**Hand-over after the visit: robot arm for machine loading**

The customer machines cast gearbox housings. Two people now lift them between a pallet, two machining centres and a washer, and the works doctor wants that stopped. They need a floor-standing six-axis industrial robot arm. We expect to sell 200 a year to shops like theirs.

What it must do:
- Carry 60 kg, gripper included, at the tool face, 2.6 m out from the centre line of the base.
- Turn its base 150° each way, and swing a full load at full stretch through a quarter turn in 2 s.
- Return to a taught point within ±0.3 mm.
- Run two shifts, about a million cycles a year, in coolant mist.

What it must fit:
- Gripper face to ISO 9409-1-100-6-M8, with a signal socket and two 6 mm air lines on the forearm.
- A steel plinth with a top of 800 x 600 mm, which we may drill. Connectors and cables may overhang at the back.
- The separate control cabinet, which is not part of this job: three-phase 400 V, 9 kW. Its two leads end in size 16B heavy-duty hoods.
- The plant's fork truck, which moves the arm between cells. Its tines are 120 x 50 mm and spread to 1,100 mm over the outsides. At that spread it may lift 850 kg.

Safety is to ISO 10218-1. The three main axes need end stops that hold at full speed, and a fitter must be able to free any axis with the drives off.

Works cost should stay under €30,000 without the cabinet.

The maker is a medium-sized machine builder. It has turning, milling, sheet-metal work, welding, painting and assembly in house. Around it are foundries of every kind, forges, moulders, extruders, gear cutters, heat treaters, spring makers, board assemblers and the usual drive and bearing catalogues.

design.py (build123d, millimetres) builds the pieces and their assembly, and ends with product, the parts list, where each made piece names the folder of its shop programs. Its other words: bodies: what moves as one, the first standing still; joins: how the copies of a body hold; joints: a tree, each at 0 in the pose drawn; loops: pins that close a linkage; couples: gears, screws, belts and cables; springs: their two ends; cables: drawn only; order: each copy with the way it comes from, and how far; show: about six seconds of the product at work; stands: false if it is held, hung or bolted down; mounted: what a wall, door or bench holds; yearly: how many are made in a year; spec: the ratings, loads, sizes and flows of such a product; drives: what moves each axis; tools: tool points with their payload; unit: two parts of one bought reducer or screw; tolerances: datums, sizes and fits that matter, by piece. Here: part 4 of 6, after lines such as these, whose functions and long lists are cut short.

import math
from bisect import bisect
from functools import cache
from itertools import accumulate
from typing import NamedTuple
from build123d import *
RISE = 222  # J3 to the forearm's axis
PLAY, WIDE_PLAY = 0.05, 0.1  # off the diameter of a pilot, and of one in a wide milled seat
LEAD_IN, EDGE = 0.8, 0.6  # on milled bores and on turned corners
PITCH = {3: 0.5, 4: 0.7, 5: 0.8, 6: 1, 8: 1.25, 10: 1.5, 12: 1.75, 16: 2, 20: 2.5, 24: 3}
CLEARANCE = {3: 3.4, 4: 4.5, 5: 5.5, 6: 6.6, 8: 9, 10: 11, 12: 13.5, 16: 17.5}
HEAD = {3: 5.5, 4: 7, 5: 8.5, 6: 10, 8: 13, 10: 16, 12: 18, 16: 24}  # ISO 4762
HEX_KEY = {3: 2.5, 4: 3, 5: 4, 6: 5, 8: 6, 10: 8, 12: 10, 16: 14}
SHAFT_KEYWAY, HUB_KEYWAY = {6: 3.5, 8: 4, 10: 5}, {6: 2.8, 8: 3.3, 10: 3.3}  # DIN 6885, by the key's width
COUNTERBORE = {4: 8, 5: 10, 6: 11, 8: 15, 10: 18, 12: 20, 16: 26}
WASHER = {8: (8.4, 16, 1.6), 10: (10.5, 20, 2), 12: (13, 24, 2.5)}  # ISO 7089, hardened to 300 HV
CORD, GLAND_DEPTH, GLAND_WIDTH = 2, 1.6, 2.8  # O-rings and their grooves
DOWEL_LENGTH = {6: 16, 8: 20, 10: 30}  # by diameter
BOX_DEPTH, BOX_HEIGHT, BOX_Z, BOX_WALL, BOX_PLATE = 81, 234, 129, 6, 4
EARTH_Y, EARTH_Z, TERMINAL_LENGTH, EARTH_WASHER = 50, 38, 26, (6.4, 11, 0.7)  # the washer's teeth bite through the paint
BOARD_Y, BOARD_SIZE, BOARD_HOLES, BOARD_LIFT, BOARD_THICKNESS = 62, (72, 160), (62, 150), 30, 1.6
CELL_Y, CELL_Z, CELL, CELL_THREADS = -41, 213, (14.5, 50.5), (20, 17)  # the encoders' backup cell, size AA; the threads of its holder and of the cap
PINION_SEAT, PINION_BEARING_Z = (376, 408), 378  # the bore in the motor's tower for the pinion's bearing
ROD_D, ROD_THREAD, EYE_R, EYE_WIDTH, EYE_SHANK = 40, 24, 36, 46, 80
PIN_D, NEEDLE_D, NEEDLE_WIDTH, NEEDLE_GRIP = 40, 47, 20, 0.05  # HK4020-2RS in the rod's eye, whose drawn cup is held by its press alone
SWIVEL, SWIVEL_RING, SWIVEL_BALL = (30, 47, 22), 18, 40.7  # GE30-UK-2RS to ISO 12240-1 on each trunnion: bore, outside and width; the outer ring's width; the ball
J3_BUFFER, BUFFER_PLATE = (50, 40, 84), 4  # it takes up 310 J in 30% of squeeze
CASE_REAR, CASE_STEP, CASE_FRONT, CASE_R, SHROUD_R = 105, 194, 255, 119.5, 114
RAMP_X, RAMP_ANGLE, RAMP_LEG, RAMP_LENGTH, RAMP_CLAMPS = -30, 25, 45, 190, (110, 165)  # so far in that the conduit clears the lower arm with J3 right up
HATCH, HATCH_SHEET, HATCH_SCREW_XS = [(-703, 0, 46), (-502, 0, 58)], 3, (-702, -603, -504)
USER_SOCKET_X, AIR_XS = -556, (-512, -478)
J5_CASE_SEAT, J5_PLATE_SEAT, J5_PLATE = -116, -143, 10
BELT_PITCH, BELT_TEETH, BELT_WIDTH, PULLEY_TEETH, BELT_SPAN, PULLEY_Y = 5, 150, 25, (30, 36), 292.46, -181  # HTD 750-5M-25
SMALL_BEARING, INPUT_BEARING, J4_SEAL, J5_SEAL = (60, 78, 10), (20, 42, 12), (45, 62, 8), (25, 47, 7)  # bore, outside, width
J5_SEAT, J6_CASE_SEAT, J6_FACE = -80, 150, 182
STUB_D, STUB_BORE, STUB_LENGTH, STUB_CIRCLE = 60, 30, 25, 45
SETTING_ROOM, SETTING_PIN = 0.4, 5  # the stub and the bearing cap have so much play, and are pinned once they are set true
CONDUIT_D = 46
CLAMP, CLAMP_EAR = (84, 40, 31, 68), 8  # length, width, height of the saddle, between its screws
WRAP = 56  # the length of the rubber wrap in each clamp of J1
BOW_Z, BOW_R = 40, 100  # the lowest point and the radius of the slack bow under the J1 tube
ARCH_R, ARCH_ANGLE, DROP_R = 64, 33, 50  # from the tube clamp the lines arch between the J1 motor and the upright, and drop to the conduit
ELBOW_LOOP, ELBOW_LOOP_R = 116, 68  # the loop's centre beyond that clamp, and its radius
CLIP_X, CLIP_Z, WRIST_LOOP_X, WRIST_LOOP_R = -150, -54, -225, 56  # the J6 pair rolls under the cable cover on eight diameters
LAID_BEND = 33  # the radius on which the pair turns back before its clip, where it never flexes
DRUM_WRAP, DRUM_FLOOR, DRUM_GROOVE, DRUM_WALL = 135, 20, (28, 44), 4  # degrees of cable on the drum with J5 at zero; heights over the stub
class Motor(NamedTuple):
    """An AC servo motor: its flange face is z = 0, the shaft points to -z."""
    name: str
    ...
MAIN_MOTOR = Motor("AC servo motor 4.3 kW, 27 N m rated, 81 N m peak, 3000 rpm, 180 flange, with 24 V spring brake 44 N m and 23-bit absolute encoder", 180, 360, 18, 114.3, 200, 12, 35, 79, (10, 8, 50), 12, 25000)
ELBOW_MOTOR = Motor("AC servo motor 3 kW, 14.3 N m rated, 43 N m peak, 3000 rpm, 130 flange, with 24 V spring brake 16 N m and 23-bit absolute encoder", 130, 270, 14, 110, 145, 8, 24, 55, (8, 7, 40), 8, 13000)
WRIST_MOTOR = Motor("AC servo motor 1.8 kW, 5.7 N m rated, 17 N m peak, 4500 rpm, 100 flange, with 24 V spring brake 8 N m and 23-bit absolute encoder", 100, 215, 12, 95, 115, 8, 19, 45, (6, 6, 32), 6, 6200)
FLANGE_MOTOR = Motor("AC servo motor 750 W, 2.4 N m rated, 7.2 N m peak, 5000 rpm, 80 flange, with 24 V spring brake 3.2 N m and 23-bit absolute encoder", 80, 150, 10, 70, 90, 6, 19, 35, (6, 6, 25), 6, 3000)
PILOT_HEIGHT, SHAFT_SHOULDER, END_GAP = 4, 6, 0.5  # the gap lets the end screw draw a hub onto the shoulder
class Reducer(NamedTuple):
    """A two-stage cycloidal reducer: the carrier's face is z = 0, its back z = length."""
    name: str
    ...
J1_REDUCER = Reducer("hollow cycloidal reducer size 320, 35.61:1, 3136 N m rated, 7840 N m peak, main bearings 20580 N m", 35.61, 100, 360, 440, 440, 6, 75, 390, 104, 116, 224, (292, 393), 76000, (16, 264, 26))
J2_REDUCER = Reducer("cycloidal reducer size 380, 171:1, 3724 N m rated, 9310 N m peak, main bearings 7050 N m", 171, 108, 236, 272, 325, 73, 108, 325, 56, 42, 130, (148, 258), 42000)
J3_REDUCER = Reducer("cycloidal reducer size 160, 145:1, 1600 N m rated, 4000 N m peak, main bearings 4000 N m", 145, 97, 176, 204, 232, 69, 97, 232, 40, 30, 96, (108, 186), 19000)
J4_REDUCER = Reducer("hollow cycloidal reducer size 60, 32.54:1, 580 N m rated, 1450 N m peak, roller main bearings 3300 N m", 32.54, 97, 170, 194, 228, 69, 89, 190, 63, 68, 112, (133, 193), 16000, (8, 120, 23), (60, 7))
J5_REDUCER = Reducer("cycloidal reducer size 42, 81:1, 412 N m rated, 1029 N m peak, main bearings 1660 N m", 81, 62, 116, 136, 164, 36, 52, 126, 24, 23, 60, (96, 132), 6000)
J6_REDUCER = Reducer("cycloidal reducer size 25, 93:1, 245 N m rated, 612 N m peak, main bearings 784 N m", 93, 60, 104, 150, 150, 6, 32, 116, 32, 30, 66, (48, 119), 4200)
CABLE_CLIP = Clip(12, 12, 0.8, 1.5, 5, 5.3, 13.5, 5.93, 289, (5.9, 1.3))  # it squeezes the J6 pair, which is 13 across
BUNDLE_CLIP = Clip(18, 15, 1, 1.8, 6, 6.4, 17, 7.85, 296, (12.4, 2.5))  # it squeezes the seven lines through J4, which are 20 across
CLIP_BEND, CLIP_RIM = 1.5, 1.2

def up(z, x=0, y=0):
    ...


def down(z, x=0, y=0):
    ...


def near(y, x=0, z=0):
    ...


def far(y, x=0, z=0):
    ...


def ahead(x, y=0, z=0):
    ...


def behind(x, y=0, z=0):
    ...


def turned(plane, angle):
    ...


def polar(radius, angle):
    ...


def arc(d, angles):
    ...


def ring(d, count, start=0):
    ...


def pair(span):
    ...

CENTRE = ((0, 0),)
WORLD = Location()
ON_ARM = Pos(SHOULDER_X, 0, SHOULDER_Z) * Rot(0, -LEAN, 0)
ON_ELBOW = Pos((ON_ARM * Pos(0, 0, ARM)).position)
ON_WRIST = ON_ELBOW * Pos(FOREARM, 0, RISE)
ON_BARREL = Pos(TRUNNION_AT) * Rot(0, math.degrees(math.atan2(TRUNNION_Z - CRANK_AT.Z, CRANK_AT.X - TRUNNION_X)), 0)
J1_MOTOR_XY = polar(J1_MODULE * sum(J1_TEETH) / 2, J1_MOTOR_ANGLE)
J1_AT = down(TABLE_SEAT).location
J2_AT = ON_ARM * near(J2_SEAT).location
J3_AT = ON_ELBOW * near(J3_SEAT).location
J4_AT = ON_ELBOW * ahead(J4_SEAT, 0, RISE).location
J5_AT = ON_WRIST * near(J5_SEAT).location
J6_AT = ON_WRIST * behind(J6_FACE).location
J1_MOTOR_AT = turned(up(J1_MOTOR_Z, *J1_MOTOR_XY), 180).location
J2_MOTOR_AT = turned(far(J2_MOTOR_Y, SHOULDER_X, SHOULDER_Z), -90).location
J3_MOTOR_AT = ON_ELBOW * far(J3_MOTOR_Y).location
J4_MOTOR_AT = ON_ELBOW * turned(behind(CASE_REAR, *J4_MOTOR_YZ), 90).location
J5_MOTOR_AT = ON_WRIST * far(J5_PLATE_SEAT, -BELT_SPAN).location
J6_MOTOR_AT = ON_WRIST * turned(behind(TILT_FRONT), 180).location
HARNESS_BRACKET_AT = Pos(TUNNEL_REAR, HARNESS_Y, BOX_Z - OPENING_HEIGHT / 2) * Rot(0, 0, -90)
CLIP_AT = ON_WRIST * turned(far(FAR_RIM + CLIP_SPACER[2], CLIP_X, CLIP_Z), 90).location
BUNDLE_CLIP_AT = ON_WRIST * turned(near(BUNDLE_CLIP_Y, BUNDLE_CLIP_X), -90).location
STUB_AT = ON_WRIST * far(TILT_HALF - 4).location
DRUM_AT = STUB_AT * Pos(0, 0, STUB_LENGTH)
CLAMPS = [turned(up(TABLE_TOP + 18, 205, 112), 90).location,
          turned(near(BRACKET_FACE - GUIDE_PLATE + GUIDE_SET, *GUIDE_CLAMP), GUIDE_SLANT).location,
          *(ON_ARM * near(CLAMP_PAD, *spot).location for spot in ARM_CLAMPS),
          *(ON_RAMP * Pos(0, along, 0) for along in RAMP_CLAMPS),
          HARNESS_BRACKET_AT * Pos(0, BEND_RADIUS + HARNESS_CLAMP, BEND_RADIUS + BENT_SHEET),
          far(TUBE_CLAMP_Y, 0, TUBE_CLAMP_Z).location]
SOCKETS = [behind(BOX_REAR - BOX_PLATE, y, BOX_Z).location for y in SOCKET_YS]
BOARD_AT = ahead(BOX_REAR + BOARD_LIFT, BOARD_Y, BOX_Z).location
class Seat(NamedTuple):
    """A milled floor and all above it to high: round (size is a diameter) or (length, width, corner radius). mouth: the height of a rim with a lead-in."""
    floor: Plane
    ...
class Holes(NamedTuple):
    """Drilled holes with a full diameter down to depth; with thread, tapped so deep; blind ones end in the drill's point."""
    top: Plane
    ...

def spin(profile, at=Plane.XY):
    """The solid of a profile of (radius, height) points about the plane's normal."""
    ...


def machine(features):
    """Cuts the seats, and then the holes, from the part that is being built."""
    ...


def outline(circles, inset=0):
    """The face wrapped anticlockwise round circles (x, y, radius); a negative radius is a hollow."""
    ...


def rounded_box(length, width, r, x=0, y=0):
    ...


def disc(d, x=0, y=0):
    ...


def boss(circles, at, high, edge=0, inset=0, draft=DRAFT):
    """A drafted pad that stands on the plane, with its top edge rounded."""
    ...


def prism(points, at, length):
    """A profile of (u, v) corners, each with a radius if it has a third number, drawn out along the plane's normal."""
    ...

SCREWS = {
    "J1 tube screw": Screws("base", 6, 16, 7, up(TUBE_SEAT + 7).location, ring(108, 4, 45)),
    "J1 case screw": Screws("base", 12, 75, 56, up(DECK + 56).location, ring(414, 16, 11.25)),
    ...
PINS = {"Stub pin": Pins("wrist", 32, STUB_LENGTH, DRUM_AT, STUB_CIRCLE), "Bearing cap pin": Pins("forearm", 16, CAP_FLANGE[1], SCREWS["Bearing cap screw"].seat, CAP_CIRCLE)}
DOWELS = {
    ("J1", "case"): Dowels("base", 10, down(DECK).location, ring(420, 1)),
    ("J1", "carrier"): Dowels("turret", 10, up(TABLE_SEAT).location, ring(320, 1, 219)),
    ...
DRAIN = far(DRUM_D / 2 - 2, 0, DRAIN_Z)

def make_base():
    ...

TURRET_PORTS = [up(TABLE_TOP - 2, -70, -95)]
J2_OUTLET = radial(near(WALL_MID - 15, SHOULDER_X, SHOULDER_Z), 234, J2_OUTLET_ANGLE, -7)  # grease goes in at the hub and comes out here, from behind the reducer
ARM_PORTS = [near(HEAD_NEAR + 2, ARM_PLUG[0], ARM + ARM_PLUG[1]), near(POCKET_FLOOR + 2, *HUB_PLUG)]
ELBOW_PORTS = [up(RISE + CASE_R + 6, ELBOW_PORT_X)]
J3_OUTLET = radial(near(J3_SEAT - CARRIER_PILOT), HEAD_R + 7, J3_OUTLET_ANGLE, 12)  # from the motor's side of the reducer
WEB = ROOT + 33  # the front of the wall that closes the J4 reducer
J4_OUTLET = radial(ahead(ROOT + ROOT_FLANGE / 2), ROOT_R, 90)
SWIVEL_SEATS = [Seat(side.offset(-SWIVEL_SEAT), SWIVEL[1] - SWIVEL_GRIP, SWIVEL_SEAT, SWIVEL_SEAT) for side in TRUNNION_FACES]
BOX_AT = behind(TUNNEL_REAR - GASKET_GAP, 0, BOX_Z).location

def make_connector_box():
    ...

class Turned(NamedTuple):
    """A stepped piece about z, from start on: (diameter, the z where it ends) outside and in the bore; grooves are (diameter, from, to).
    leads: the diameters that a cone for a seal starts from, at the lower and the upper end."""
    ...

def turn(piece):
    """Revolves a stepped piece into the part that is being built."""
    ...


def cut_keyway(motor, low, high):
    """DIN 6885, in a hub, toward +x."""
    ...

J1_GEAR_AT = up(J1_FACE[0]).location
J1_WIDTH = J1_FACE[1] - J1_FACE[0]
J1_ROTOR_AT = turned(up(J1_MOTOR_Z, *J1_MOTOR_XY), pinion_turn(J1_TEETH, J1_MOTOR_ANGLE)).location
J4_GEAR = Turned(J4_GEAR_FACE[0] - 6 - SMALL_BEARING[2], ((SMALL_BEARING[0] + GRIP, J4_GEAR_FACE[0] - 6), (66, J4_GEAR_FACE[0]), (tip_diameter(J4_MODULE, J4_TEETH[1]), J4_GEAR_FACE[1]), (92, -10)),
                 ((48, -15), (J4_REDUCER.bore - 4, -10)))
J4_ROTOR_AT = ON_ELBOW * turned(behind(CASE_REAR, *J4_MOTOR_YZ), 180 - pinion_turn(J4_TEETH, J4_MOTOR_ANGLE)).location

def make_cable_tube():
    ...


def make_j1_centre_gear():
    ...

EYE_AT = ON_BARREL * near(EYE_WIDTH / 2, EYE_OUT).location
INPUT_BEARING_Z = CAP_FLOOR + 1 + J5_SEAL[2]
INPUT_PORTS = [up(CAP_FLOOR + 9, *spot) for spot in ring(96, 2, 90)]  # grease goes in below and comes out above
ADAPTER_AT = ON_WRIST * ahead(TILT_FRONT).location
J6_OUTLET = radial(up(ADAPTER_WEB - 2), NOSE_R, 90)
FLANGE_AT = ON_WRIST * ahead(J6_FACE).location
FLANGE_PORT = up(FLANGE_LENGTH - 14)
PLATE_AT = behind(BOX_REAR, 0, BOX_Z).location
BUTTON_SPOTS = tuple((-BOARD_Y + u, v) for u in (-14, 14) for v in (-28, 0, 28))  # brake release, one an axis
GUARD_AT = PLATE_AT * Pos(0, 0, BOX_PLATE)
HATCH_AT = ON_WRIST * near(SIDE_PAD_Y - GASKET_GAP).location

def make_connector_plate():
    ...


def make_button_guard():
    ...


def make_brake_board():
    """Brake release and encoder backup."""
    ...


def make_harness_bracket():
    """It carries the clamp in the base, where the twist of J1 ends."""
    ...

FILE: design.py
# ================================================================ Bought: servo motors
BRAKE_FROM, ENCODER_FROM, ROTOR_D, ENCODER_D = 0.66, 0.85, 0.5, 0.7  # as shares of a motor's length and square
SOCKET_HEIGHT, AIR_GAP = 10, 0.5


def motor_sockets(motor):
    """Where the power and encoder plugs sit, and their thread: on the side of large motors, on the end of small ones."""
    if motor.square > 100:
        return [(ahead(motor.square / 2, 0, 0.58 * motor.length), 23), (ahead(ENCODER_D * motor.square / 2, 0, (1 + ENCODER_FROM) / 2 * motor.length), 17)]
    return [(up(motor.length, 0, y), 17) for y in (14, -14)]


def socket_threads(sockets):
    return [{"male": True, "d": d, "pitch": 1, "from": list(at.offset(SOCKET_HEIGHT).origin), "to": list(at.offset(1).origin)} for at, d in sockets]


def motor_case(motor, low, high):
    """A length of the housing: square, with its corners cut back for the screws."""
    corner = motor.circle - HEAD[motor.screw] - 4
    with BuildPart() as case:
        with BuildSketch(up(low)):
            Rectangle(motor.square, motor.square)
            Rectangle(corner, corner, rotation=45, mode=Mode.INTERSECT)
        extrude(amount=high - low)
    return case.part


def motor_ring(motor):
    return round(motor.pilot) + 6


def key_place(motor):
    return ahead(motor.shaft / 2 - SHAFT_KEYWAY[motor.key[0]], 0, 4 + motor.key[2] / 2 - motor.reach).location * Rot(0, 0, 90)


def make_stator(motor):
    """The flange and the housing with its windings and bearings."""
    journal, bore, end = motor.shaft / 2 + 3 + PLAY / 2, ROTOR_D * motor.square / 2 + AIR_GAP, BRAKE_FROM * motor.length
    with BuildPart() as stator:
        add(boss(rounded_box(motor.square, motor.square, motor.square / 8), up(0), motor.flange, draft=0))
        add(motor_case(motor, motor.flange, end))
        turn(Turned(-PILOT_HEIGHT, ((motor.pilot - PLAY, EDGE + 1),)))
        add(spin([(0, -PILOT_HEIGHT), (journal, -PILOT_HEIGHT), (journal, 2 * motor.flange), (bore, 2 * motor.flange), (bore, end - motor.flange), (journal, end - motor.flange), (journal, end), (0, end)]), mode=Mode.SUBTRACT)
        machine([Holes(up(motor.flange), ring(motor.circle, 4, 45), CLEARANCE[motor.screw], motor.flange)])
        if motor.square > 100:
            add(gland(motor_ring(motor), up(0)), mode=Mode.SUBTRACT)
            at, d = motor_sockets(motor)[0]
            add(boss(disc(d), at, SOCKET_HEIGHT, draft=0))
    return stator.part


def make_rotor(motor):
    """The keyed shaft with its magnets, brake disc and code disc."""
    journal, brake, code = motor.shaft + 6, (BRAKE_FROM + 0.03) * motor.length, (ENCODER_FROM + 0.04) * motor.length
    with BuildPart() as rotor:
        turn(Turned(END_GAP - motor.reach, ((motor.shaft - 0.02, -SHAFT_SHOULDER), (journal, 2 * motor.flange + 0.2), (ROTOR_D * motor.square, BRAKE_FROM * motor.length - motor.flange - 0.2), (journal, brake),
                                           (0.62 * motor.square, brake + 5), (motor.shaft - 6, code), (0.45 * motor.square, code + 2))))
        add(key_place(motor) * Solid.extrude(outline(rounded_box(motor.key[2], motor.key[0], motor.key[0] / 2)), (0, 0, motor.key[1])), mode=Mode.SUBTRACT)
        machine(shaft_end(motor))
    return rotor.part


def shaft_end(motor):
    """DIN 332 D."""
    return [Holes(down(END_GAP - motor.reach), CENTRE, motor.tip_screw, 2.5 * motor.tip_screw + 4, 2.5 * motor.tip_screw + 4, PITCH[motor.tip_screw])]


def make_brake(motor):
    low, high = BRAKE_FROM * motor.length, ENCODER_FROM * motor.length
    disc_top = low + 0.03 * motor.length + 5 + AIR_GAP
    with BuildPart() as brake:
        add(motor_case(motor, low, high))
        add(spin([(0, low), (0.33 * motor.square, low), (0.33 * motor.square, disc_top), (motor.shaft / 2, disc_top), (motor.shaft / 2, high), (0, high)]), mode=Mode.SUBTRACT)
    return brake.part

def make_encoder(motor):
    sockets = motor_sockets(motor)[motor.square > 100:]
    with BuildPart() as encoder:
        add(boss(disc(ENCODER_D * motor.square), up(ENCODER_FROM * motor.length), (1 - ENCODER_FROM) * motor.length, 3, draft=0))
        for at, d in sockets:
            add(boss(disc(d), at.offset(-2), SOCKET_HEIGHT + 2, draft=0))
        add(boss(disc(ENCODER_D * motor.square - 10), up(ENCODER_FROM * motor.length), (1 - ENCODER_FROM) * motor.length - 5, draft=0), mode=Mode.SUBTRACT)
    return encoder.part


def plug_outlet(d):
    return ahead(1.2 * d, 0, d + 5)


def make_motor_plug(d):
    """An angled plug with a coupling nut; its cable leaves along +x."""
    with BuildPart() as plug:
        turn(Turned(1, ((d + 6, SOCKET_HEIGHT + 3), (d + 1, 1.5 * d + 6)), ((d, SOCKET_HEIGHT), (0, 1.5 * d + 6))))
        add(boss(disc(d - 1), ahead(0, 0, d + 5), 1.2 * d, 1, draft=0))
    return plug.part


def make_key(motor):
    """DIN 6885 A."""
    width, high, length = motor.key
    with BuildPart() as key:
        with BuildSketch():
            SlotOverall(length, width)
        extrude(amount=high)
        chamfer(key.edges().filter_by(Plane.XY), 0.3)
    return key.part


def make_washer(bore, outside, thickness):
    with BuildPart() as washer:
        with BuildSketch():
            Circle(outside / 2)
            Circle(bore / 2, mode=Mode.SUBTRACT)
        extrude(amount=thickness)
    return washer.part


# ================================================================ Bought: cycloidal reducers
ECCENTRIC, RING_PINS, BALLS, CASE_FROM, RUNNING_GAP = 1, 40, 20, 6, 0.25
CRANK_FROM = 0.7  # as a share of the output plate


class Stack(NamedTuple):
    """The levels inside a reducer, from the carrier's face."""
    plate: int
    disc: int
    hold: int
    planets: int
    top: int
    ball: int
    seal: int


def stack(r):
    plate, thick = round(0.3 * r.length), round(0.13 * r.length)
    return Stack(plate, thick, plate + 2 * thick + 3, round(0.85 * r.length), round(0.97 * r.length), round(0.08 * r.length), round(0.06 * r.length))


def ball_rows(r):
    s = stack(r)
    return [s.plate - s.ball / 2 - 1.5, s.hold + s.ball / 2 + 1.5]


def raceways(r):
    """Round grooves for balls, square ones on edge for rollers."""
    pitch = r.carrier / 2 + RUNNING_GAP
    groove = spin([(pitch + u, v) for u, v in ring(math.sqrt(2) * (r.rollers[1] + 0.06), 4)]) if r.rollers else Solid.make_torus(pitch, stack(r).ball / 2 + 0.03)
    return [Pos(0, 0, z) * groove for z in ball_rows(r)]


def grease_passages(r):
    """Right through the carrier and the discs of a hollow reducer, whose bore the input sleeve fills."""
    if not r.passages:
        return []
    d, circle, beside = r.passages
    return [Holes(up(r.length), ring(circle, 3, beside) + ring(circle, 3, -beside), d, r.length)]


def posts(r, grow=0):
    """The three pillars of a carrier, which pass through the discs."""
    return [outline([(*polar(r.carrier / 3, a + side), r.carrier / 14 + grow) for side in (-15, 15)]) for a in (60, 180, 300)]


def gland(bore, at):
    """The groove for an O-ring, in a face that looks against the plane's normal."""
    return spin([(bore / 2, 0), (bore / 2 + GLAND_WIDTH, 0), (bore / 2 + GLAND_WIDTH, GLAND_DEPTH), (bore / 2, GLAND_DEPTH)], at)


def gland_place(at):
    return at.offset(GLAND_DEPTH - CORD / 2).location


CARRIER_HOLES = {J1_REDUCER: [SCREWS["J1 carrier screw"].bottomed(J1_AT)], J2_REDUCER: [SCREWS["J2 carrier screw"].bottomed(J2_AT)],
                 J3_REDUCER: [SCREWS["J3 carrier screw"].bottomed(J3_AT)], J4_REDUCER: [SCREWS["J4 carrier screw"].bottomed(J4_AT)],
                 J5_REDUCER: [SCREWS["J5 carrier screw"].sunk(20, J5_AT), SCREWS["J5 carrier screw"].through(J5_AT)], J6_REDUCER: [SCREWS["Flange screw"].bottomed(J6_AT)]}
CASE_HOLES = {J1_REDUCER: [SCREWS["J1 case screw"].sunk(13, J1_AT), SCREWS["J1 case screw"].through(J1_AT)], J2_REDUCER: [SCREWS["J2 case screw"].tapped(J2_AT)], J3_REDUCER: [SCREWS["J3 case screw"].tapped(J3_AT)],
              J4_REDUCER: [SCREWS["J4 case screw"].sunk(9, J4_AT), SCREWS["J4 case screw"].through(J4_AT)], J5_REDUCER: [SCREWS["J5 case screw"].through(J5_AT, 8)],
              J6_REDUCER: [SCREWS["J6 case screw"].sunk(7, J6_AT), SCREWS["J6 case screw"].through(J6_AT, depth=J6_REDUCER.flange_to - 13)]}
SLEEVE_HOLES = {J1_REDUCER: [SCREWS["J1 gear screw"].tapped(J1_AT, 12)], J4_REDUCER: [SCREWS["J4 gear screw"].tapped(J4_AT, 9)]}
PULLEY_END = J5_SEAT - J5_PLATE_SEAT + WRIST_MOTOR.reach
INPUT_SHAFT_HOLES = [Holes(up(PULLEY_END - END_GAP), CENTRE, 6, 18, 18, PITCH[6])]
PULLEY_KEY = (6, 6, 20)
INPUT_KEY_AT = ahead(INPUT_BEARING[0] / 2 - SHAFT_KEYWAY[6], 0, PULLEY_END - 3 - PULLEY_KEY[2] / 2).location * Rot(0, 0, 90)


def dowel_holes(r, side):
    return [DOWELS[axis, side].in_reducer(drive.at) for axis, drive in DRIVES.items() if drive.reducer == r]


def make_reducer_case(r):
    """The ring of pins, with the flange and the outer raceways."""
    s, bore = stack(r), r.carrier + 2 * RUNNING_GAP
    steps = [(r.body - WIDE_PLAY, r.flange_from)] * (r.flange_from > CASE_FROM) + [(r.flange - WIDE_PLAY, r.flange_to)] + [(r.spigot - WIDE_PLAY, r.length)] * (r.flange_to < r.length)
    with BuildPart() as case:
        turn(Turned(CASE_FROM, tuple(steps), ((r.carrier + 2 * s.seal, CASE_FROM + s.seal), (bore, r.length))))
        add([boss(disc(r.carrier / 40, *spot), up(s.plate + 1), 2 * s.disc + 1, draft=0) for spot in ring(bore, RING_PINS)])
        if r in (J2_REDUCER, J4_REDUCER):  # a shield behind the planets, where the case is the side that turns
            add(spin([(r.sun / 2 - 4, s.top + 1), (bore / 2, s.top + 1), (bore / 2, r.length - 1), (r.sun / 2 - 4, r.length - 1)]))
            machine([Seat(up(s.top), r.carrier / 5, r.length - s.top, spots=ring(0.7 * r.carrier, 6, 30))])  # the grease passes through these
        add([*raceways(r), gland(r.rings[1], down(r.flange_to))], mode=Mode.SUBTRACT)
        machine([*CASE_HOLES[r], *dowel_holes(r, "case")])
    return case.part


def make_reducer_carrier(r):
    """The output plate and the hold flange, joined by three pillars."""
    s = stack(r)
    with BuildPart() as carrier:
        turn(Turned(0, ((r.carrier - WIDE_PLAY, s.plate),), ((r.bore, s.plate),)))
        turn(Turned(s.hold, ((r.carrier - WIDE_PLAY, s.planets - 1),), ((r.bore, s.planets - 1),)))
        for post in posts(r):
            extrude(Pos(0, 0, s.plate) * post, s.hold - s.plate, (0, 0, 1))
        add([*raceways(r), gland(r.rings[0], up(0))], mode=Mode.SUBTRACT)
        machine([Seat(up(CRANK_FROM * s.plate), r.carrier / 10, r.length, spots=ring(r.cranks, 3)), *grease_passages(r), *CARRIER_HOLES[r], *dowel_holes(r, "carrier")])
    return carrier.part


def make_cycloid_disc(r):
    """One lobe fewer than the case has pins; drawn clear of them."""
    tip, lobes = r.carrier / 2 - r.carrier / 80 - ECCENTRIC, RING_PINS - 1
    with BuildPart() as lobed:
        with BuildSketch():
            with BuildLine():
                Spline([polar(tip - ECCENTRIC * (1 - math.cos(k * math.pi / 2)), 90 * k / lobes) for k in range(4 * lobes)], periodic=True)
            make_face()
            Circle(r.bore / 2 + ECCENTRIC, mode=Mode.SUBTRACT)
            add(posts(r, ECCENTRIC + 0.5), mode=Mode.SUBTRACT)
            with Locations(*ring(r.cranks, 3)):
                Circle(r.carrier / 14, mode=Mode.SUBTRACT)
        extrude(amount=stack(r).disc)
        machine(grease_passages(r))
    return lobed.part


def disc_places(r):
    s = stack(r)
    return [Pos(ECCENTRIC, 0, s.plate + 1), Pos(-ECCENTRIC, 0, s.plate + s.disc + 2)]


def make_reducer_crank(r):
    """A shaft with two eccentrics and the planet gear that the input drives."""
    s = stack(r)
    with BuildPart() as crank:
        add(boss(disc(r.carrier / 10), up(CRANK_FROM * s.plate), s.planets - CRANK_FROM * s.plate, draft=0))
        add([place * boss(disc(r.carrier / 7), up(0), s.disc, draft=0) for place in disc_places(r)])
        add(boss(disc(r.cranks - r.sun - 2 * RUNNING_GAP), up(s.planets), s.top - s.planets, draft=0))
    return crank.part


def make_main_bearing(r):
    """One row of angular-contact balls in its cage."""
    ball, pitch = stack(r).ball, r.carrier / 2 + RUNNING_GAP
    with BuildPart() as row:
        add(spin([(pitch - 1, -1), (pitch + 1, -1), (pitch + 1, 1), (pitch - 1, 1)]))
        with PolarLocations(pitch, BALLS):
            Sphere(ball / 2)
    return row.part


def make_roller_bearing(r):
    """One row of rollers at 45 degrees in its cage, 41 kN dynamic and 82 static; two stand back to back."""
    (count, d), pitch = r.rollers, r.carrier / 2 + RUNNING_GAP
    with BuildPart() as row:
        add(spin([(pitch - 1, -1), (pitch + 1, -1), (pitch + 1, 1), (pitch - 1, 1)]))
        with PolarLocations(pitch, count):
            Cylinder(d / 2, d - 0.5, rotation=(0, -45, 0))
    return row.part


def reducer_seal(r):
    return r.carrier - WIDE_PLAY, r.carrier + 2 * stack(r).seal, stack(r).seal


def make_input_gear(r, motor, motor_face):
    """The sun gear of a solid reducer, on a sleeve for the motor's shaft; built from the motor's flange, which lies motor_face from the carrier's."""
    s = stack(r)
    low, high = sorted(-abs(z - motor_face) for z in (s.planets, s.top))
    steps = [(r.sun, -SHAFT_SHOULDER)] if motor_face > 0 else [(r.sun, high), (r.sun - 8, -motor.reach - 12), (r.bore - 4, -SHAFT_SHOULDER)]
    bore = [(CLEARANCE[motor.tip_screw], -motor.reach)] * (motor_face < 0) + [(motor.shaft, -SHAFT_SHOULDER)]
    with BuildPart() as gear:
        turn(Turned(min(low, -motor.reach), tuple(steps), tuple(bore)))
        cut_keyway(motor, -motor.reach, -SHAFT_SHOULDER)
    return gear.part


def make_input_sleeve(r, flange, reach):
    """The sun gear of a hollow reducer, with a flange for the centre gear."""
    s, tube = stack(r), r.bore - 4
    with BuildPart() as sleeve:
        turn(Turned(-reach - 4, ((tube - PLAY, -reach), (flange, -RUNNING_GAP), (r.bore - 2 * PLAY, s.planets), (r.sun, s.top)), ((round(0.8 * r.bore + 1), s.top),)))
        machine(SLEEVE_HOLES[r])
    return sleeve.part


def make_input_shaft():
    """The sun gear of J5, with a keyed end for the pulley."""
    s = stack(J5_REDUCER)
    with BuildPart() as shaft:
        turn(Turned(8, ((J5_REDUCER.bore - PLAY, s.plate), (INPUT_BEARING[0], s.planets), (J5_REDUCER.sun, J5_REDUCER.length), (J5_SEAL[0], INPUT_BEARING_Z), (INPUT_BEARING[0], PULLEY_END - END_GAP))))
        add(INPUT_KEY_AT * Solid.extrude(outline(rounded_box(PULLEY_KEY[2], 6, 3)), (0, 0, 6)), mode=Mode.SUBTRACT)
        machine(INPUT_SHAFT_HOLES)
    return shaft.part


# ================================================================ Bought: bearings, seals, belt
def make_o_ring(bore):
    with BuildPart() as o_ring:
        Torus((bore + CORD) / 2, CORD / 2)
    return o_ring.part


def make_shaft_seal(shaft, outside, width, oversize=0):
    """DIN 3760 A, with its open side to +z."""
    r, room = shaft / 2, (outside + oversize - shaft) / 2
    shell = [(0.93, 0), (1, 0.1), (1, 0.9), (0.93, 1), (0.76, 1), (0.72, 0.95), (0.72, 0.28)]
    lip = [(0.3, 0.28), (0.25, 0.42), (0.4, 0.6), (0.36, 0.88), (0.23, 0.95), (-0.05, 0.72), (0.2, 0.28), (0.22, 0)]
    with BuildPart() as seal:
        add(spin([(r + a * room, b * width) for a, b in shell] + [(r + a * min(room, width), b * width) for a, b in lip]))
    return seal.part


def make_bearing_ring(bearing, outer):
    bore, outside, width = bearing
    pitch, ball = (bore + outside) / 2, (outside - bore) / 4
    with BuildPart() as race:
        turn(Turned(0, ((outside if outer else pitch - 0.6 * ball, width),), ((pitch + 0.6 * ball if outer else bore, width),)))
        with Locations((0, 0, width / 2)):
            Torus(pitch / 2, 0.51 * ball, mode=Mode.SUBTRACT)
    return race.part


def make_bearing_balls(bearing):
    bore, outside, width = bearing
    pitch, ball = (bore + outside) / 4, (outside - bore) / 4
    with BuildPart() as balls:
        add(spin([(pitch - 0.17 * ball, width / 2 - 0.2 * ball), (pitch + 0.17 * ball, width / 2 - 0.2 * ball), (pitch + 0.17 * ball, width / 2 + 0.6 * ball), (pitch - 0.17 * ball, width / 2 + 0.6 * ball)]))
        with Locations((0, 0, width / 2)):
            with PolarLocations(pitch, BALLS):
                Sphere(ball / 2)
    return balls.part


def make_swivel_ring():
    """The outer ring of a spherical plain bearing, about its centre; it is lined with PTFE and runs without grease."""
    with BuildPart() as race:
        Cylinder(SWIVEL[1] / 2, SWIVEL_RING)
        chamfer(race.edges().filter_by(GeomType.CIRCLE), EDGE)
        Sphere((SWIVEL_BALL + PLAY) / 2, mode=Mode.SUBTRACT)
    return race.part


def make_swivel_ball():
    with BuildPart() as ball:
        Sphere(SWIVEL_BALL / 2)
        Cylinder(SWIVEL[1] / 2, SWIVEL[2], mode=Mode.INTERSECT)
        Hole(SWIVEL[0] / 2)
    return ball.part


def make_needle_cup():
    with BuildPart() as cup:
        turn(Turned(0, ((NEEDLE_D, NEEDLE_WIDTH),), ((PIN_D + 3, NEEDLE_WIDTH),)))
        add(boss(disc(NEEDLE_D - 2), up(1.5), NEEDLE_WIDTH - 3, draft=0), mode=Mode.SUBTRACT)
    return cup.part


def make_needles():
    pitch = (PIN_D + NEEDLE_D - 2) / 4
    with BuildPart() as needles:
        add(spin([(pitch - 0.5, 1.6), (pitch + 0.6, 1.6), (pitch + 0.6, NEEDLE_WIDTH - 1.6), (pitch - 0.5, NEEDLE_WIDTH - 1.6)]))
        with Locations((0, 0, NEEDLE_WIDTH / 2)):
            with PolarLocations(pitch, 36):
                Cylinder(1.24, NEEDLE_WIDTH - 5)
    return needles.part


BELT_BACK, BELT_LAND, BELT_TOOTH, PULLEY_FLANGE = 1.17, 0.57, ((0.58, 1.94), (1.07, 1.61), (1.44, 0.97), (1.8, 0)), 1.5
BELT_RADII = [teeth * BELT_PITCH / math.tau for teeth in PULLEY_TEETH]
BELT_AT = ON_WRIST * near(PULLEY_Y, -BELT_SPAN).location
PULLEY_HALF = BELT_WIDTH / 2 + 1 + PULLEY_FLANGE
MOTOR_PULLEY_AT, REDUCER_PULLEY_AT = BELT_AT * Rot(0, 0, 180), BELT_AT * Pos(BELT_SPAN, 0)


def along_belt(s, out):
    """The point that lies s along the loop, clockwise from the top of the motor's pulley, and so far outside the pitch line."""
    r1, r2 = BELT_RADII
    a = math.asin((r1 - r2) / BELT_SPAN)
    run, wrap = BELT_SPAN * math.cos(a), r2 * (math.pi - 2 * a)
    if s < run:
        return (r1 + out) * math.sin(a) + s * math.cos(a), (r1 + out) * math.cos(a) - s * math.sin(a)
    if s < run + wrap:
        t = math.pi / 2 - a - (s - run) / r2
        return BELT_SPAN + (r2 + out) * math.cos(t), (r2 + out) * math.sin(t)
    if s < 2 * run + wrap:
        s -= run + wrap
        return BELT_SPAN + (r2 + out) * math.sin(a) - s * math.cos(a), -(r2 + out) * math.cos(a) - s * math.sin(a)
    t = a - math.pi / 2 - (s - 2 * run - wrap) / r1
    return (r1 + out) * math.cos(t), (r1 + out) * math.sin(t)


def make_timing_belt():
    flank = [(u, -BELT_LAND - depth) for u, depth in BELT_TOOTH]
    teeth = [along_belt((k + 0.5) * BELT_PITCH + u, out) for k in range(BELT_TEETH) for u, out in [(-u, out) for u, out in flank[::-1]] + flank]
    back = outline([(0, 0, BELT_RADII[0] + BELT_BACK), (BELT_SPAN, 0, BELT_RADII[1] + BELT_BACK)])
    with BuildPart() as belt:
        extrude(Face(back.outer_wire(), [Wire.make_polygon(teeth)]), BELT_WIDTH / 2, (0, 0, 1), both=True)
    return belt.part


def make_timing_pulley(teeth, bore, hub):
    """HTD 5M, flanged and keyed; hub is how far it reaches behind the inner flange."""
    tip = teeth * BELT_PITCH / math.tau - BELT_LAND
    with BuildPart() as pulley:
        with BuildSketch():
            Circle(tip)
            with PolarLocations(tip, teeth):
                RectangleRounded(4.3, 3.2, 1.45, mode=Mode.SUBTRACT)
        extrude(amount=PULLEY_HALF, both=True)
        add([boss(disc(2 * tip + 5), face(side * (PULLEY_HALF - PULLEY_FLANGE)), PULLEY_FLANGE, draft=0) for face, side in ((up, 1), (down, -1))])
        add(boss(disc(27), down(-PULLEY_HALF), hub, draft=0))
        Hole(bore / 2)
        machine([Seat(up(PULLEY_Y - J5_PLATE_SEAT + WRIST_MOTOR.reach), 28, PULLEY_HALF)])  # for the end washer
        cut_keyway(WRIST_MOTOR._replace(shaft=bore), -PULLEY_HALF - hub, PULLEY_HALF)
    return pulley.part


# ================================================================ Bought: fasteners, fittings, connectors
def hexagon(across, at, high):
    return at * Solid.extrude(Face(Wire.make_polygon(ring(across / math.cos(math.pi / 6), 6))), (0, 0, high))


@cache
def make_screw(size, length):
    """ISO 4762."""
    with BuildPart() as screw:
        add(spin([(0, -length), (size / 2 - 0.6, -length), (size / 2, 0.6 - length), (size / 2, 0), (HEAD[size] / 2, 0), (HEAD[size] / 2, 0.9 * size), (HEAD[size] / 2 - 0.1 * size, size), (0, size)]))
        add(hexagon(HEX_KEY[size], down(size), 0.55 * size), mode=Mode.SUBTRACT)
    return screw.part


def screws(name):
    """The copies of a set of screws, in their places."""
    return [place * make_screw(SCREWS[name].size, SCREWS[name].length) for place in SCREWS[name].places()]


def washers(name):
    """The washers under a set of screws."""
    sizes = WASHER[SCREWS[name].size]
    return spread(make_washer(*sizes), [place * Pos(0, 0, -sizes[2]) for place in SCREWS[name].places()])


def make_nut(size, across, high):
    with BuildPart() as nut:
        add(hexagon(across, up(0), high))
        Hole(size / 2)
    return nut.part


def make_grease_plug():
    """DIN 908 M10x1."""
    with BuildPart() as plug:
        turn(Turned(-8, ((10, 0), (14, 3))))
        add(hexagon(5, down(3), 5), mode=Mode.SUBTRACT)
    return plug.part


def make_drain_plug(sizes):
    """DIN 906, which seals in its thread."""
    d, _, length, socket = sizes
    with BuildPart() as plug:
        turn(Turned(-length, ((d, 0),)))
        add(hexagon(socket, down(0), length / 2), mode=Mode.SUBTRACT)
    return plug.part


def make_earth_terminal():
    """A crimp ring for M6; its barrel points along y."""
    with BuildPart() as terminal:
        add(boss([(0, 0, 6), (0, 12, 3)], up(0), 1, draft=0))
        add(boss(disc(7), far(10, 0, 3.6), TERMINAL_LENGTH - 10, draft=0))
        Hole(3.2)
    return terminal.part


def make_buffer(d, high, size, length):
    """Polyurethane between two steel plates, one with a stud."""
    with BuildPart() as buffer:
        add(boss(disc(d), up(0), high, 4, draft=0))
        turn(Turned(-length, ((size, 1),)))
    return buffer.part


def make_block_buffer():
    """Polyurethane on a steel plate, which a screw down its middle holds to the lug that takes the blow."""
    with BuildPart() as buffer:
        add(boss(rounded_box(*J3_BUFFER[:2], 4), up(0), J3_BUFFER[2], 2, draft=0))
        machine([Seat(up(BUFFER_PLATE), COUNTERBORE[8], J3_BUFFER[2]), Holes(up(BUFFER_PLATE), CENTRE, CLEARANCE[8], BUFFER_PLATE)])
    return buffer.part


def make_setting_pin(length):
    """ISO 2338."""
    with BuildPart() as pin:
        add(boss(disc(SETTING_PIN), up(0), length, draft=0))
        chamfer(pin.edges().filter_by(GeomType.CIRCLE), 0.5)
    return pin.part


def setting_pins(name):
    return spread(make_setting_pin(PINS[name].length), PINS[name].places())


def make_dowel(d):
    """A diamond pin. Its round half is pressed in; the other bears only on two lands along y, so that it leaves the centring to the pilot."""
    half, head, land, waist = DOWEL_LENGTH[d] / 2, d - 0.02, 0.3 * d, 0.8 * d
    with BuildPart() as dowel:
        turn(Turned(-half, ((d, half),)))
        add(spin([(head / 2, 0), (d, 0), (d, half), (head / 2, half)]), mode=Mode.SUBTRACT)
        relief = prism([(land / 2, -d / 2), (d, -d / 2), (d, d / 2), (land / 2, d / 2), (waist / 2, 0)], up(0), half)
        add([relief, relief.mirror(Plane.YZ)], mode=Mode.SUBTRACT)
    return dowel.part


def dowel_places(d):
    return [place for pins in DOWELS.values() if pins.d == d for place in pins.places()]


def make_set_screw(size, length):
    """ISO 4026."""
    with BuildPart() as screw:
        turn(Turned(-length, ((size, 0),)))
        add(hexagon(size / 2, down(0), size / 2), mode=Mode.SUBTRACT)
    return screw.part


def make_cable_bush(outside, bore, length):
    """It is pushed into the mouth of a tube, up to its rounded collar."""
    with BuildPart() as bush:
        add(spin([(bore / 2, -length), (outside / 2 - 1, -length), (outside / 2, 2 - length), (outside / 2, 0), (outside / 2 + 2, 0), (outside / 2 + 2, 4), (bore / 2, 4)]))
        fillet(bush.edges().group_by(Axis.Z)[-1], 1.8)
    return bush.part


def make_stub_grommet():
    """Each cable of J6 is gripped in a hole a tenth smaller than itself."""
    r = STUB_BORE / 2 + 0.5
    with BuildPart() as grommet:
        add(spin([(0, -18), (r - 1, -18), (r, -16), (r, 0), (r + 2, 0), (r + 2, 2), (0, 2)]))
        machine([Holes(up(2), (slot,), 0.9 * line_size(line), 20) for line, slot in PAIR.items()])
    return grommet.part


def make_blanking_plug(hole):
    """A rubber cap that is pushed into a core hole."""
    with BuildPart() as plug:
        add(spin([(0, 2.5), (hole / 2 + 3, 2.5), (hole / 2 + 5, 0), (hole / 2 + 0.5, 0), (hole / 2 + 0.5, -6), (hole / 2 - 1, -9), (hole / 2 - 4, -9), (hole / 2 - 4, -1), (0, -1)]))
    return plug.part


def make_clamp_half(ear):
    """The saddle or the cap of a conduit clamp, by the height of its ears: the split face is z = 0, and the conduit runs along y."""
    # The ribs in its bore, which bite into the conduit, are left out
    length, width, _, span = CLAMP
    with BuildPart() as half:
        add(boss(disc(CONDUIT_D + 10), near(width / 2), width, draft=0))
        split(bisect_by=Plane.XY)
        add(boss(rounded_box(length, width, 10), up(0), ear, draft=0))
        add(boss(disc(CONDUIT_D + 0.5), near(width), 2 * width, draft=0), mode=Mode.SUBTRACT)
        machine([Holes(up(ear), pair(span), CLEARANCE[6], ear)])
    return half.part


def make_clip_band(clip):
    r, bend, end, upper = clip.eye - clip.band / 2, CLIP_BEND + clip.band / 2, clip.reach + clip.width / 2, clip.legs - clip.band / 2
    fall = math.degrees(math.asin((clip.eye - upper - bend) / (r + bend)))
    knee = polar(r + bend, fall)[0]
    with BuildPart() as band:
        with BuildLine(Plane.XZ) as path:
            Line((end, clip.band / 2), (0, clip.band / 2))
            CenterArc((0, clip.eye), r, -90, -270 - fall)
            CenterArc((knee, upper + bend), bend, 180 - fall, 90 + fall)
            Line((knee, upper), (end, upper))
        with BuildSketch(behind(end, 0, clip.band / 2)):
            Rectangle(clip.width, clip.band)
        sweep(path=path.line)
        with Locations((clip.reach, 0)):
            Cylinder(clip.hole / 2, 10, mode=Mode.SUBTRACT)
        fillet(band.edges().filter_by(Axis.Z).group_by(Axis.X)[-1], 0.4 * clip.width)
    return band.part


def make_clip_lining(clip):
    """A channel that grips the band's edges; the screw presses its lips flat on the face below."""
    with BuildPart() as lining:
        with BuildSketch(Plane.YZ) as channel:
            with Locations((0, (clip.band + clip.liner - 0.8) / 2)):
                Rectangle(clip.width + 2 * CLIP_RIM, clip.band + clip.liner + 0.8)
            with Locations((0, clip.band / 2)):
                Rectangle(clip.width + 0.1, clip.band + 0.1, mode=Mode.SUBTRACT)
            with Locations((0, -0.5)):
                Rectangle(clip.width - 4, 1.2, mode=Mode.SUBTRACT)
        extrude(amount=clip.run)
        revolve(channel.sketch, axis=Axis((0, 0, clip.eye), (0, 1, 0)), revolution_arc=clip.arc)
        split(bisect_by=Plane.XY)
    return lining.part


def make_cell_holder():
    """A tube that screws into a panel, with two solder tags; its contact spring and the strip to its cap are left out"""
    with BuildPart() as holder:
        turn(Turned(CELL_FLOOR - 5, ((CELL_THREADS[0] - 1.5, -8), (CELL_THREADS[0], 1))))
        add(hexagon(24, up(0), CELL_HEAD))
        with Locations(*((u, 0, CELL_FLOOR - 7) for u in CELL_TAGS)):
            Box(0.6, 2.5, 5)
        machine([Seat(up(CELL_FLOOR), CELL[0] + 0.5, CELL[1]), CELL_MOUTH])
    return holder.part


def make_cell_cap():
    """It is undone with a coin."""
    with BuildPart() as cap:
        turn(Turned(CELL_FLOOR + CELL[1], ((CELL_THREADS[1], CELL_HEAD), (22, CELL_HEAD + 2))))
        with Locations((0, 0, CELL_HEAD + 2)):
            Box(14, 2, 3, mode=Mode.SUBTRACT)
    return cap.part


def make_backup_cell():
    with BuildPart() as cell:
        turn(Turned(0, ((CELL[0], CELL[1] - 1.5), (5, CELL[1]))))
    return cell.part


def make_base_socket():
    """A size 16B bulkhead housing with its insert and two levers."""
    with BuildPart() as socket:
        add(boss(rounded_box(43, 113, 5), up(0), 6, draft=0))
        add(boss(HOOD_OUTLINE, up(6), HOOD_FROM - 6, draft=0))
        add(boss(rounded_box(34, 80, 3), down(0), INSERT_DEPTH, draft=0))
        add([boss([(0, side * 26, 7), (22, side * 22, 5)], turned(face(way * 21.5, 0, 10), 90), 3, draft=0) for face, way in ((ahead, 1), (behind, -1)) for side in (1, -1)])
        machine([Holes(up(6), SCREWS["Power socket screw"].spots, CLEARANCE[4], 6)])
    return socket.part


def make_socket_hood():
    """The plug of the cable from the cabinet, with its M32 gland."""
    with BuildPart() as hood:
        loft([up(HOOD_FROM) * outline(HOOD_OUTLINE), up(HOOD_FROM + 24) * outline(HOOD_OUTLINE), up(HOOD_TO) * outline(rounded_box(43, 68, 6))], ruled=True)
        add(hexagon(36, up(HOOD_TO), 8))
        turn(Turned(HOOD_TO, ((34, HOOD_TO + 12), (40, GLAND_TO - 4), (30, GLAND_TO))))
        machine([Seat(up(HOOD_TO), 22, GLAND_TO - HOOD_TO)])
    return hood.part


def make_release_button():
    with BuildPart() as button:
        turn(Turned(-18, ((12, 0), (14, 2), (9, 3))))
        with Locations(*((u, 0, -20) for u in (-2.5, 2.5))):
            Box(0.6, 2.5, 5)
    return button.part


def make_standoff():
    with BuildPart() as standoff:
        add(hexagon(5.5, turned(up(0), 30), BOARD_LIFT))
        machine(STANDOFF_HOLES)
    return standoff.part


def make_user_socket():
    """A square-flanged socket for the tool's signals, with its cap on."""
    with BuildPart() as socket:
        add(boss(rounded_box(36, 36, 4), up(0), 3, draft=0))
        turn(Turned(-14, ((24, 3), (26, 18))))
        machine([Holes(up(3), SCREWS["User socket screw"].spots, CLEARANCE[3], 3)])
    return socket.part


def make_air_union():
    with BuildPart() as union:
        add(hexagon(19, up(0), 4))
        turn(Turned(-20, ((12, -12), (14, 9), (12, 13))))
        Hole(3)
    return union.part


HOOD_OUTLINE, HOOD_FROM, HOOD_TO, GLAND_TO, INSERT_DEPTH = rounded_box(43, 93, 6), 24, 119, 146, 18
STANDOFF_HOLES = [Holes(face(z), CENTRE, 3, 8, 8, PITCH[3]) for face, z in ((down, 0), (up, BOARD_LIFT))]
CELL_HEAD, CELL_FLOOR, CELL_TAGS = 6, 2 - CELL[1], (-4, 4)
CELL_MOUTH = Holes(up(CELL_HEAD), CENTRE, CELL_THREADS[1], CELL_HEAD - 1, CELL_HEAD - 1, 1)


# ================================================================ Drives
class Drive(NamedTuple):
    """A motor and its reducer: where each stands, and the bodies that carry the stator, the reducer's case, its carrier and its input."""
    motor: Motor
    motor_name: str
    number: int
    motor_at: Location
    rotor_at: Location
    reducer: Reducer
    at: Location
    stator: str
    case: str
    carrier: str
    input: str


DRIVES = {
    "J1": Drive(MAIN_MOTOR, "Main motor", 1, J1_MOTOR_AT, J1_ROTOR_AT, J1_REDUCER, J1_AT, "turret", "base", "turret", "J1 input"),
    "J2": Drive(MAIN_MOTOR, "Main motor", 2, J2_MOTOR_AT, J2_MOTOR_AT, J2_REDUCER, J2_AT, "turret", "lower arm", "turret", "J2 rotor"),
    "J3": Drive(ELBOW_MOTOR, "Elbow motor", 1, J3_MOTOR_AT, J3_MOTOR_AT, J3_REDUCER, J3_AT, "elbow", "lower arm", "elbow", "J3 rotor"),
    "J4": Drive(WRIST_MOTOR, "Wrist motor", 1, J4_MOTOR_AT, J4_ROTOR_AT, J4_REDUCER, J4_AT, "elbow", "forearm", "elbow", "J4 input"),
    "J5": Drive(WRIST_MOTOR, "Wrist motor", 2, J5_MOTOR_AT, J5_MOTOR_AT, J5_REDUCER, J5_AT, "forearm", "forearm", "wrist", "J5 input"),
    "J6": Drive(FLANGE_MOTOR, "Flange motor", 1, J6_MOTOR_AT, J6_MOTOR_AT, J6_REDUCER, J6_AT, "wrist", "wrist", "flange", "J6 rotor"),
}
PLUGS = {(axis, k): (drive.motor_at * at.location, d) for axis, drive in DRIVES.items() for k, (at, d) in enumerate(motor_sockets(drive.motor))}  # 0 is power, 1 the encoder


def plug_name(key):
    d = PLUGS[key][1]
    return f"Motor plug M{d}-{[k for k in PLUGS if PLUGS[k][1] == d].index(key) + 1}"


def stators(motor):
    return [d.motor_at for d in DRIVES.values() if d.motor == motor]


def rotors(motor):
    return [d.rotor_at for d in DRIVES.values() if d.motor == motor]


def spread(shape, places):
    return [place * shape for place in places]


def via(body, at, point, heading, spread=1, lay=None, side=None):
    """A place that a bundle passes, given in a link's frame. Its lines lie in their SLOTS or in those of lay, scaled by spread; side turns the slots' first axis that way."""
    start, turn = (at * Pos(point)).position, Location((0, 0, 0), at.orientation)
    return body, start, (turn * Pos(heading)).position.normalized(), spread, lay, side and (turn * Pos(side)).position


def round_bend(body, at, radius, angles, *words):
    """Places on an arc, anticlockwise about the frame's z axis."""
    return [via(body, at, polar(radius, angle), polar(1, angle + 90), *words) for angle in angles]


def held(body, clamp, way, along=0):
    return via(body, clamp, (0, along, CLAMP[2]), (0, way, 0))


def into_plug(axis, k):
    at, d = PLUGS[axis, k]
    return via(DRIVES[axis].stator, at * plug_outlet(d).location, (0, 0, 0), (0, 0, -1), 0)


def cable(d, finish, stations, line=None):
    """One cable along the stations; a line of the harness keeps its slot in the bundle."""
    side, through = Vector(0.1, 1, 0.2), []
    for body, point, heading, scale, lay, turned_to in stations:
        side = turned_to or side
        side = (side - heading * side.dot(heading)).normalized()
        u, v = (lay or SLOTS).get(line, (0, 0))
        through.append([body, xyz(point + (side * u + heading.cross(side) * v) * scale), xyz(heading)])
    return {"d": d, "finish": finish, "through": through}


def line_size(line):
    axis, encoder = line
    return 6 if encoder else POWER_CABLE[axis]


def xyz(vector):
    return [round(v, 4) for v in vector]

ROUND_CORE = [*((axis, k) for axis in ("J4", "J5", "J6") for k in (0, 1)), ("J3", 1), "user", *AIR_XS]
SLOTS = dict(zip([*(("J1", k) for k in (0, 1)), *(("J2", k) for k in (0, 1))], ring(54, 4))) | dict(zip(ROUND_CORE, ring(28, 10))) | {("J3", 0): (0, 0)}
FIFTEEN = ({line: (u, v - 7) for line, (u, v) in zip([("J3", 0), *ROUND_CORE], CENTRE + ring(23, 10))}
           | dict(zip([("J1", 0), ("J2", 0)], arc(31, (65, 115)))) | dict(zip([("J1", 1), ("J2", 1)], arc(33, (28, 152)))))  # the lines that go through J1
SEVEN = dict(zip([("J5", 1), ("J6", 0), ("J6", 1), "user", *AIR_XS], ring(14, 6, 90))) | {("J5", 0): (0, 0)}  # the lines that go through J4
PAIR = dict(zip([("J6", 1), ("J6", 0)], pair(7)))
FROM_SOCKET = [via("base", socket, (0, 0, -INSERT_DEPTH), (0, 0, -1), 0.5) for socket in SOCKETS]
IN_BASE_CLAMP, IN_TUBE_CLAMP = ([via(body, clamp, (0, along, CLAMP[2]), (0, 1, 0), 1, FIFTEEN, side) for along, _ in pair(WRAP)]
                                for body, clamp, side in zip(("base", "turret"), CLAMPS[6:], ((-1, 0, 0), (0, 0, 1))))
# Between these two clamps nothing holds the fifteen lines: they sag in a bow in the base and hang untied through the tube, so that the whole length takes the twist of J1.
THROUGH_J1 = [*IN_BASE_CLAMP, *round_bend("base", near(0, -BOW_R, BOW_Z + BOW_R).location, BOW_R, (-90, -45, 0), 1, FIFTEEN), *IN_TUBE_CLAMP]
CHAFE_SLEEVE = [via("turret", WORLD, (0, 0, BOW_Z + BOW_R), (0, 0, 1)), IN_TUBE_CLAMP[0]]
OVER_CLAMP = CLAMPS[7] * Pos(0, WRAP / 2, CLAMP[2])
ARCH = round_bend("turret", Pos(OVER_CLAMP.position) * Rot(0, 0, ARCH_ANGLE) * far(0, ARCH_R).location, ARCH_R, range(45, 181, 45), 1, FIFTEEN)
OVER_TABLE = [*ARCH, *round_bend("turret", CLAMPS[0] * behind(0, CLAMP[1] / 2, CLAMP[2] + DROP_R).location, DROP_R, (180, 225), 1, SLOTS, (-0.2, 0, -1))]
CONDUIT = [held("turret", CLAMPS[0], -1, 20), held("turret", CLAMPS[0], -1, -20), via("turret", WORLD, (344, 8, 405), (0.15, -1, -0.25)), via("turret", WORLD, (338, -165, 395), (-0.25, -1, -0.1)),
           via("turret", WORLD, (284, -277, 407), (-0.46, -0.72, 0.5)), via("turret", WORLD, (232, -334, 488), (-0.1, -0.4, 0.9)), held("turret", CLAMPS[1], 1, -15), held("turret", CLAMPS[1], 1, 15),
           via("turret", WORLD, (347, -355, 640), (1, -0.1, 0.2)), via("turret", WORLD, (468, -348, 675), (0.74, 0.2, 0.64)), via("lower arm", WORLD, (503, -326, 757), (-0.05, 0.2, 1)),
           via("lower arm", WORLD, (363, -308, 892), (-0.8, 0.03, 0.6)), held("lower arm", CLAMPS[2], 1, -20), held("lower arm", CLAMPS[2], 1, 20), held("lower arm", CLAMPS[3], 1, -20), held("lower arm", CLAMPS[3], 1, 20),
           via("lower arm", WORLD, (-70, -292, 1704), (-0.88, 0.2, 0.42)), via("lower arm", WORLD, (-215, -248, 1782), (-0.65, 0.35, 0.68)), via("lower arm", WORLD, (-243, -195, 1898), (0.35, 0.35, 0.87)),
           via("elbow", WORLD, (-146, -157, 2032), (0.5, 0.42, 0.76)), held("elbow", CLAMPS[4], 1, -20), held("elbow", CLAMPS[5], 1, -22)]
IN_END_CLAMP = [CONDUIT[-1], held("elbow", CLAMPS[5], 1, 26)]
# From the end clamp the seven lines swing round in one wide loop, run free through the sleeve of J4, and are gripped again behind the hatch.
ELBOW_BEND = [*round_bend("elbow", CLAMPS[5] * behind(0, ELBOW_LOOP, CLAMP[2] - ELBOW_LOOP_R).location, ELBOW_LOOP_R, (*range(90, 271, 30), 270 + RAMP_ANGLE), 1, SEVEN),
              *(via("elbow", ON_ELBOW, point, heading, 1, SEVEN) for point, heading in (((-30, 72, 258), (0, -1, 0)), ((-9, 21, 250), (0.7, -0.7, -0.28)), ((42, 0, 231), (1, 0, -0.32)), ((CASE_REAR, 0, RISE), (1, 0, 0))))]
THROUGH_J4 = [*ELBOW_BEND, via("forearm", ON_WRIST, (WEB + 10, 0, 0), (1, 0, 0), 1, SEVEN),
              *(via("forearm", BUNDLE_CLIP_AT, (0, along, BUNDLE_CLIP.eye), (0, 1, 0), 0.9, SEVEN) for along in (-10, 10))]
TO_HATCH = [via("forearm", ON_WRIST, point, heading, 1, SEVEN) for point, heading in (((-440, 62, -14), (1, -0.15, -0.2)), ((-398, 18, -22), (0, -1, 0)), ((-436, -26, -16), (-1, -0.3, 0.15)))]  # slack, to lift the hatch off
# The J6 pair turns back into its clip, and rolls from there in a loop of one radius as the drum winds it on and off.
STACKED, ON_DRUM = (1, PAIR, (0, 0, 1)), DRUM_AT * Pos(0, 0, sum(DRUM_GROOVE) / 2)
DRUM_ENTRY = ON_DRUM * Rot(0, 0, 90 + DRUM_WRAP) * Pos(WRIST_LOOP_R / 2, 0)
STUB_GROMMET_AT = DRUM_AT * Rot(0, 0, DRUM_WRAP)
THROUGH_J5 = [*(via("forearm", ON_WRIST, point, heading, 1, PAIR, (0, 0, 1)) for point, heading in (((-400, 72, 30), (1, 0.1, 0.35)), ((-310, 84, 42), (1, 0.2, -0.1)), ((-258, 108, 24), (0.8, 0.5, -0.35)), ((-205, 123, 12), (1, 0.15, 0)))),
              *round_bend("forearm", CLIP_AT * Pos(LAID_BEND, 15, CABLE_CLIP.eye), LAID_BEND, range(0, 180, 45), *STACKED),
              *(via("forearm", CLIP_AT, (0, along, CABLE_CLIP.eye), (0, -1, 0), *STACKED) for along in (15, -10)),
              *round_bend("forearm", ON_DRUM * Pos(-WRIST_LOOP_X, CLIP_Z + WRIST_LOOP_R), WRIST_LOOP_R, range(-90, 91, 30), *STACKED),
              *round_bend("forearm", ON_DRUM, WRIST_LOOP_R, (90,), *STACKED), *round_bend("wrist", ON_DRUM, WRIST_LOOP_R, range(117, 91 + DRUM_WRAP, 27), *STACKED),
              *round_bend("wrist", DRUM_ENTRY, WRIST_LOOP_R / 2, (45,), *STACKED),
              *(via("wrist", DRUM_ENTRY, point, heading, 1, PAIR) for point, heading in (((-5, 27.5, -0.5), (-1, -0.2, -0.1)), ((-23.7, 13.7, -8.6), (-0.38, -0.76, -0.53)))),
              *(via("wrist", STUB_GROMMET_AT, (0, 0, z), (0, 0, -1), 1, PAIR, (1, 0, 0)) for z in (2, -20)),
              via("wrist", ON_WRIST, (-3, 68.5, -0.3), (-0.38, -0.92, -0.07), 1, PAIR, (2, -1, 1)), via("wrist", ON_WRIST, (-44, 45.3, 1), (-1, -0.06, -0.06), 3.8, PAIR, (0, 0.1, -1)),
              via("wrist", ON_WRIST, (-62, 36.5, 0), (-0.65, -0.76, 0), 3.9, PAIR, (0, 0, -1))]
TO_ELBOW = [*THROUGH_J1, *OVER_TABLE, *CONDUIT, IN_END_CLAMP[1]]
BRANCHES = {"J1": THROUGH_J1, "J2": [*THROUGH_J1, *ARCH],
            "J3": [*TO_ELBOW, via("elbow", ON_ELBOW, (-66, 128, 330), (-0.45, 0.5, -0.7), 0.6), via("elbow", ON_ELBOW, (-125, 150, 230), (0, 0.3, -1), 0.4)],
            "J4": [*TO_ELBOW, via("elbow", ON_ELBOW, (-70, 112, 325), (-0.55, 0.15, -0.8), 0.6)], "J5": [*TO_ELBOW, *THROUGH_J4], "J6": [*TO_ELBOW, *THROUGH_J4, *THROUGH_J5]}
SPURS = {("J1", 0): [((-28, 26, 783), (-0.7, 0.05, 0.75)), ((-68, 30, 800), (-1, 0.15, 0)), ((-118, 50, 774), (-0.45, 0.45, -0.75)), ((-117, 88, 724), (0.45, 0.65, -0.55))],
         ("J1", 1): [((-42, 72, 818), (-0.5, 0.8, 0.4))], ("J2", 0): [((175, 135, 645), (0.8, 0.45, -0.4))],
         ("J2", 1): [((160, 100, 690), (0.7, 0.55, -0.45)), ((205, 260, 665), (0.4, 0.9, 0))]}  # from the bundle to the plugs of the turret's motors
POWER_CABLE = {"J1": 12, "J2": 12, "J3": 10, "J4": 8, "J5": 8, "J6": 7}
USER_SOCKET_AT = HATCH_AT * Pos(USER_SOCKET_X, 0, HATCH_SHEET)
AIR_UNIONS = [HATCH_AT * Pos(x, 0, HATCH_SHEET) for x in AIR_XS]
BUTTONS = [PLATE_AT * Pos(u, v, BOX_PLATE) for u, v in BUTTON_SPOTS]
BOARD_PLUGS = {"supply": (0, -66), "brakes": (0, 66), "buttons": (22, 0), "backup": (-24, -50), "cell": (-24, 40)}  # the middles of its connectors


def on_board(name, way):
    return via("base", BOARD_AT, (*BOARD_PLUGS[name], BOARD_THICKNESS + 8), (0, 0, way), 0)


# ================================================================ Assembly
J1_BEARING_AT = J1_GEAR_AT * Pos(0, 0, J1_WIDTH + 7)
SMALL_BEARINGS = [J4_AT * Pos(0, 0, J4_GEAR.start), STUB_AT * Pos(0, 0, 14), up(PINION_BEARING_Z, *J1_MOTOR_XY).location]
INPUT_BEARING_AT = J5_AT * Pos(0, 0, INPUT_BEARING_Z)
TRUNNION_BEARINGS = [ON_BARREL * seat.floor.offset(SWIVEL_RING / 2).location for seat in SWIVEL_SEATS]
NEEDLE_BEARINGS = [EYE_AT * Pos(0, 0, z) for z in (2, EYE_WIDTH - NEEDLE_WIDTH - 2)]
GREASE_PORTS = [TURRET_PORTS[0].location, ON_ARM * ARM_PORTS[0].location, ON_ELBOW * ELBOW_PORTS[0].location, FLANGE_AT * FLANGE_PORT.location, ON_ARM * ARM_PORTS[1].location,
                *(J5_AT * port.location for port in INPUT_PORTS)]
J2_DRAIN_AT, *DRAIN_PLUGS = (at * way.offset(-2).location for at, way in ((WORLD, J2_OUTLET), (WORLD, DRAIN), (ON_ELBOW, J3_OUTLET), (ON_WRIST, J4_OUTLET), (ADAPTER_AT, J6_OUTLET)))
CLAMP_CAPS = [clamp * Pos(0, 0, CLAMP[2]) for clamp in CLAMPS]
SMALL_WASHERS = [SCREWS[name].seat * Pos(0, 0, -4) for name in ("J4 pinion screw", "Motor pulley screw", "Reducer pulley screw", "J6 gear screw")]

if __name__ == "__main__":
    assembly = Compound(children=[
        WORLD * make_base(),  # Base-1
        BOX_AT * make_connector_box(),  # Connector box-1
        PLATE_AT * make_connector_plate(),  # Connector plate-1
        BOARD_AT * make_brake_board(),  # Brake board-1
        GUARD_AT * make_button_guard(),  # Button guard-1
        HARNESS_BRACKET_AT * make_harness_bracket(),  # Harness bracket-1
        WORLD * make_cable_tube(),  # Cable tube-1
        J1_GEAR_AT * make_j1_centre_gear(),  # J1 centre gear-1
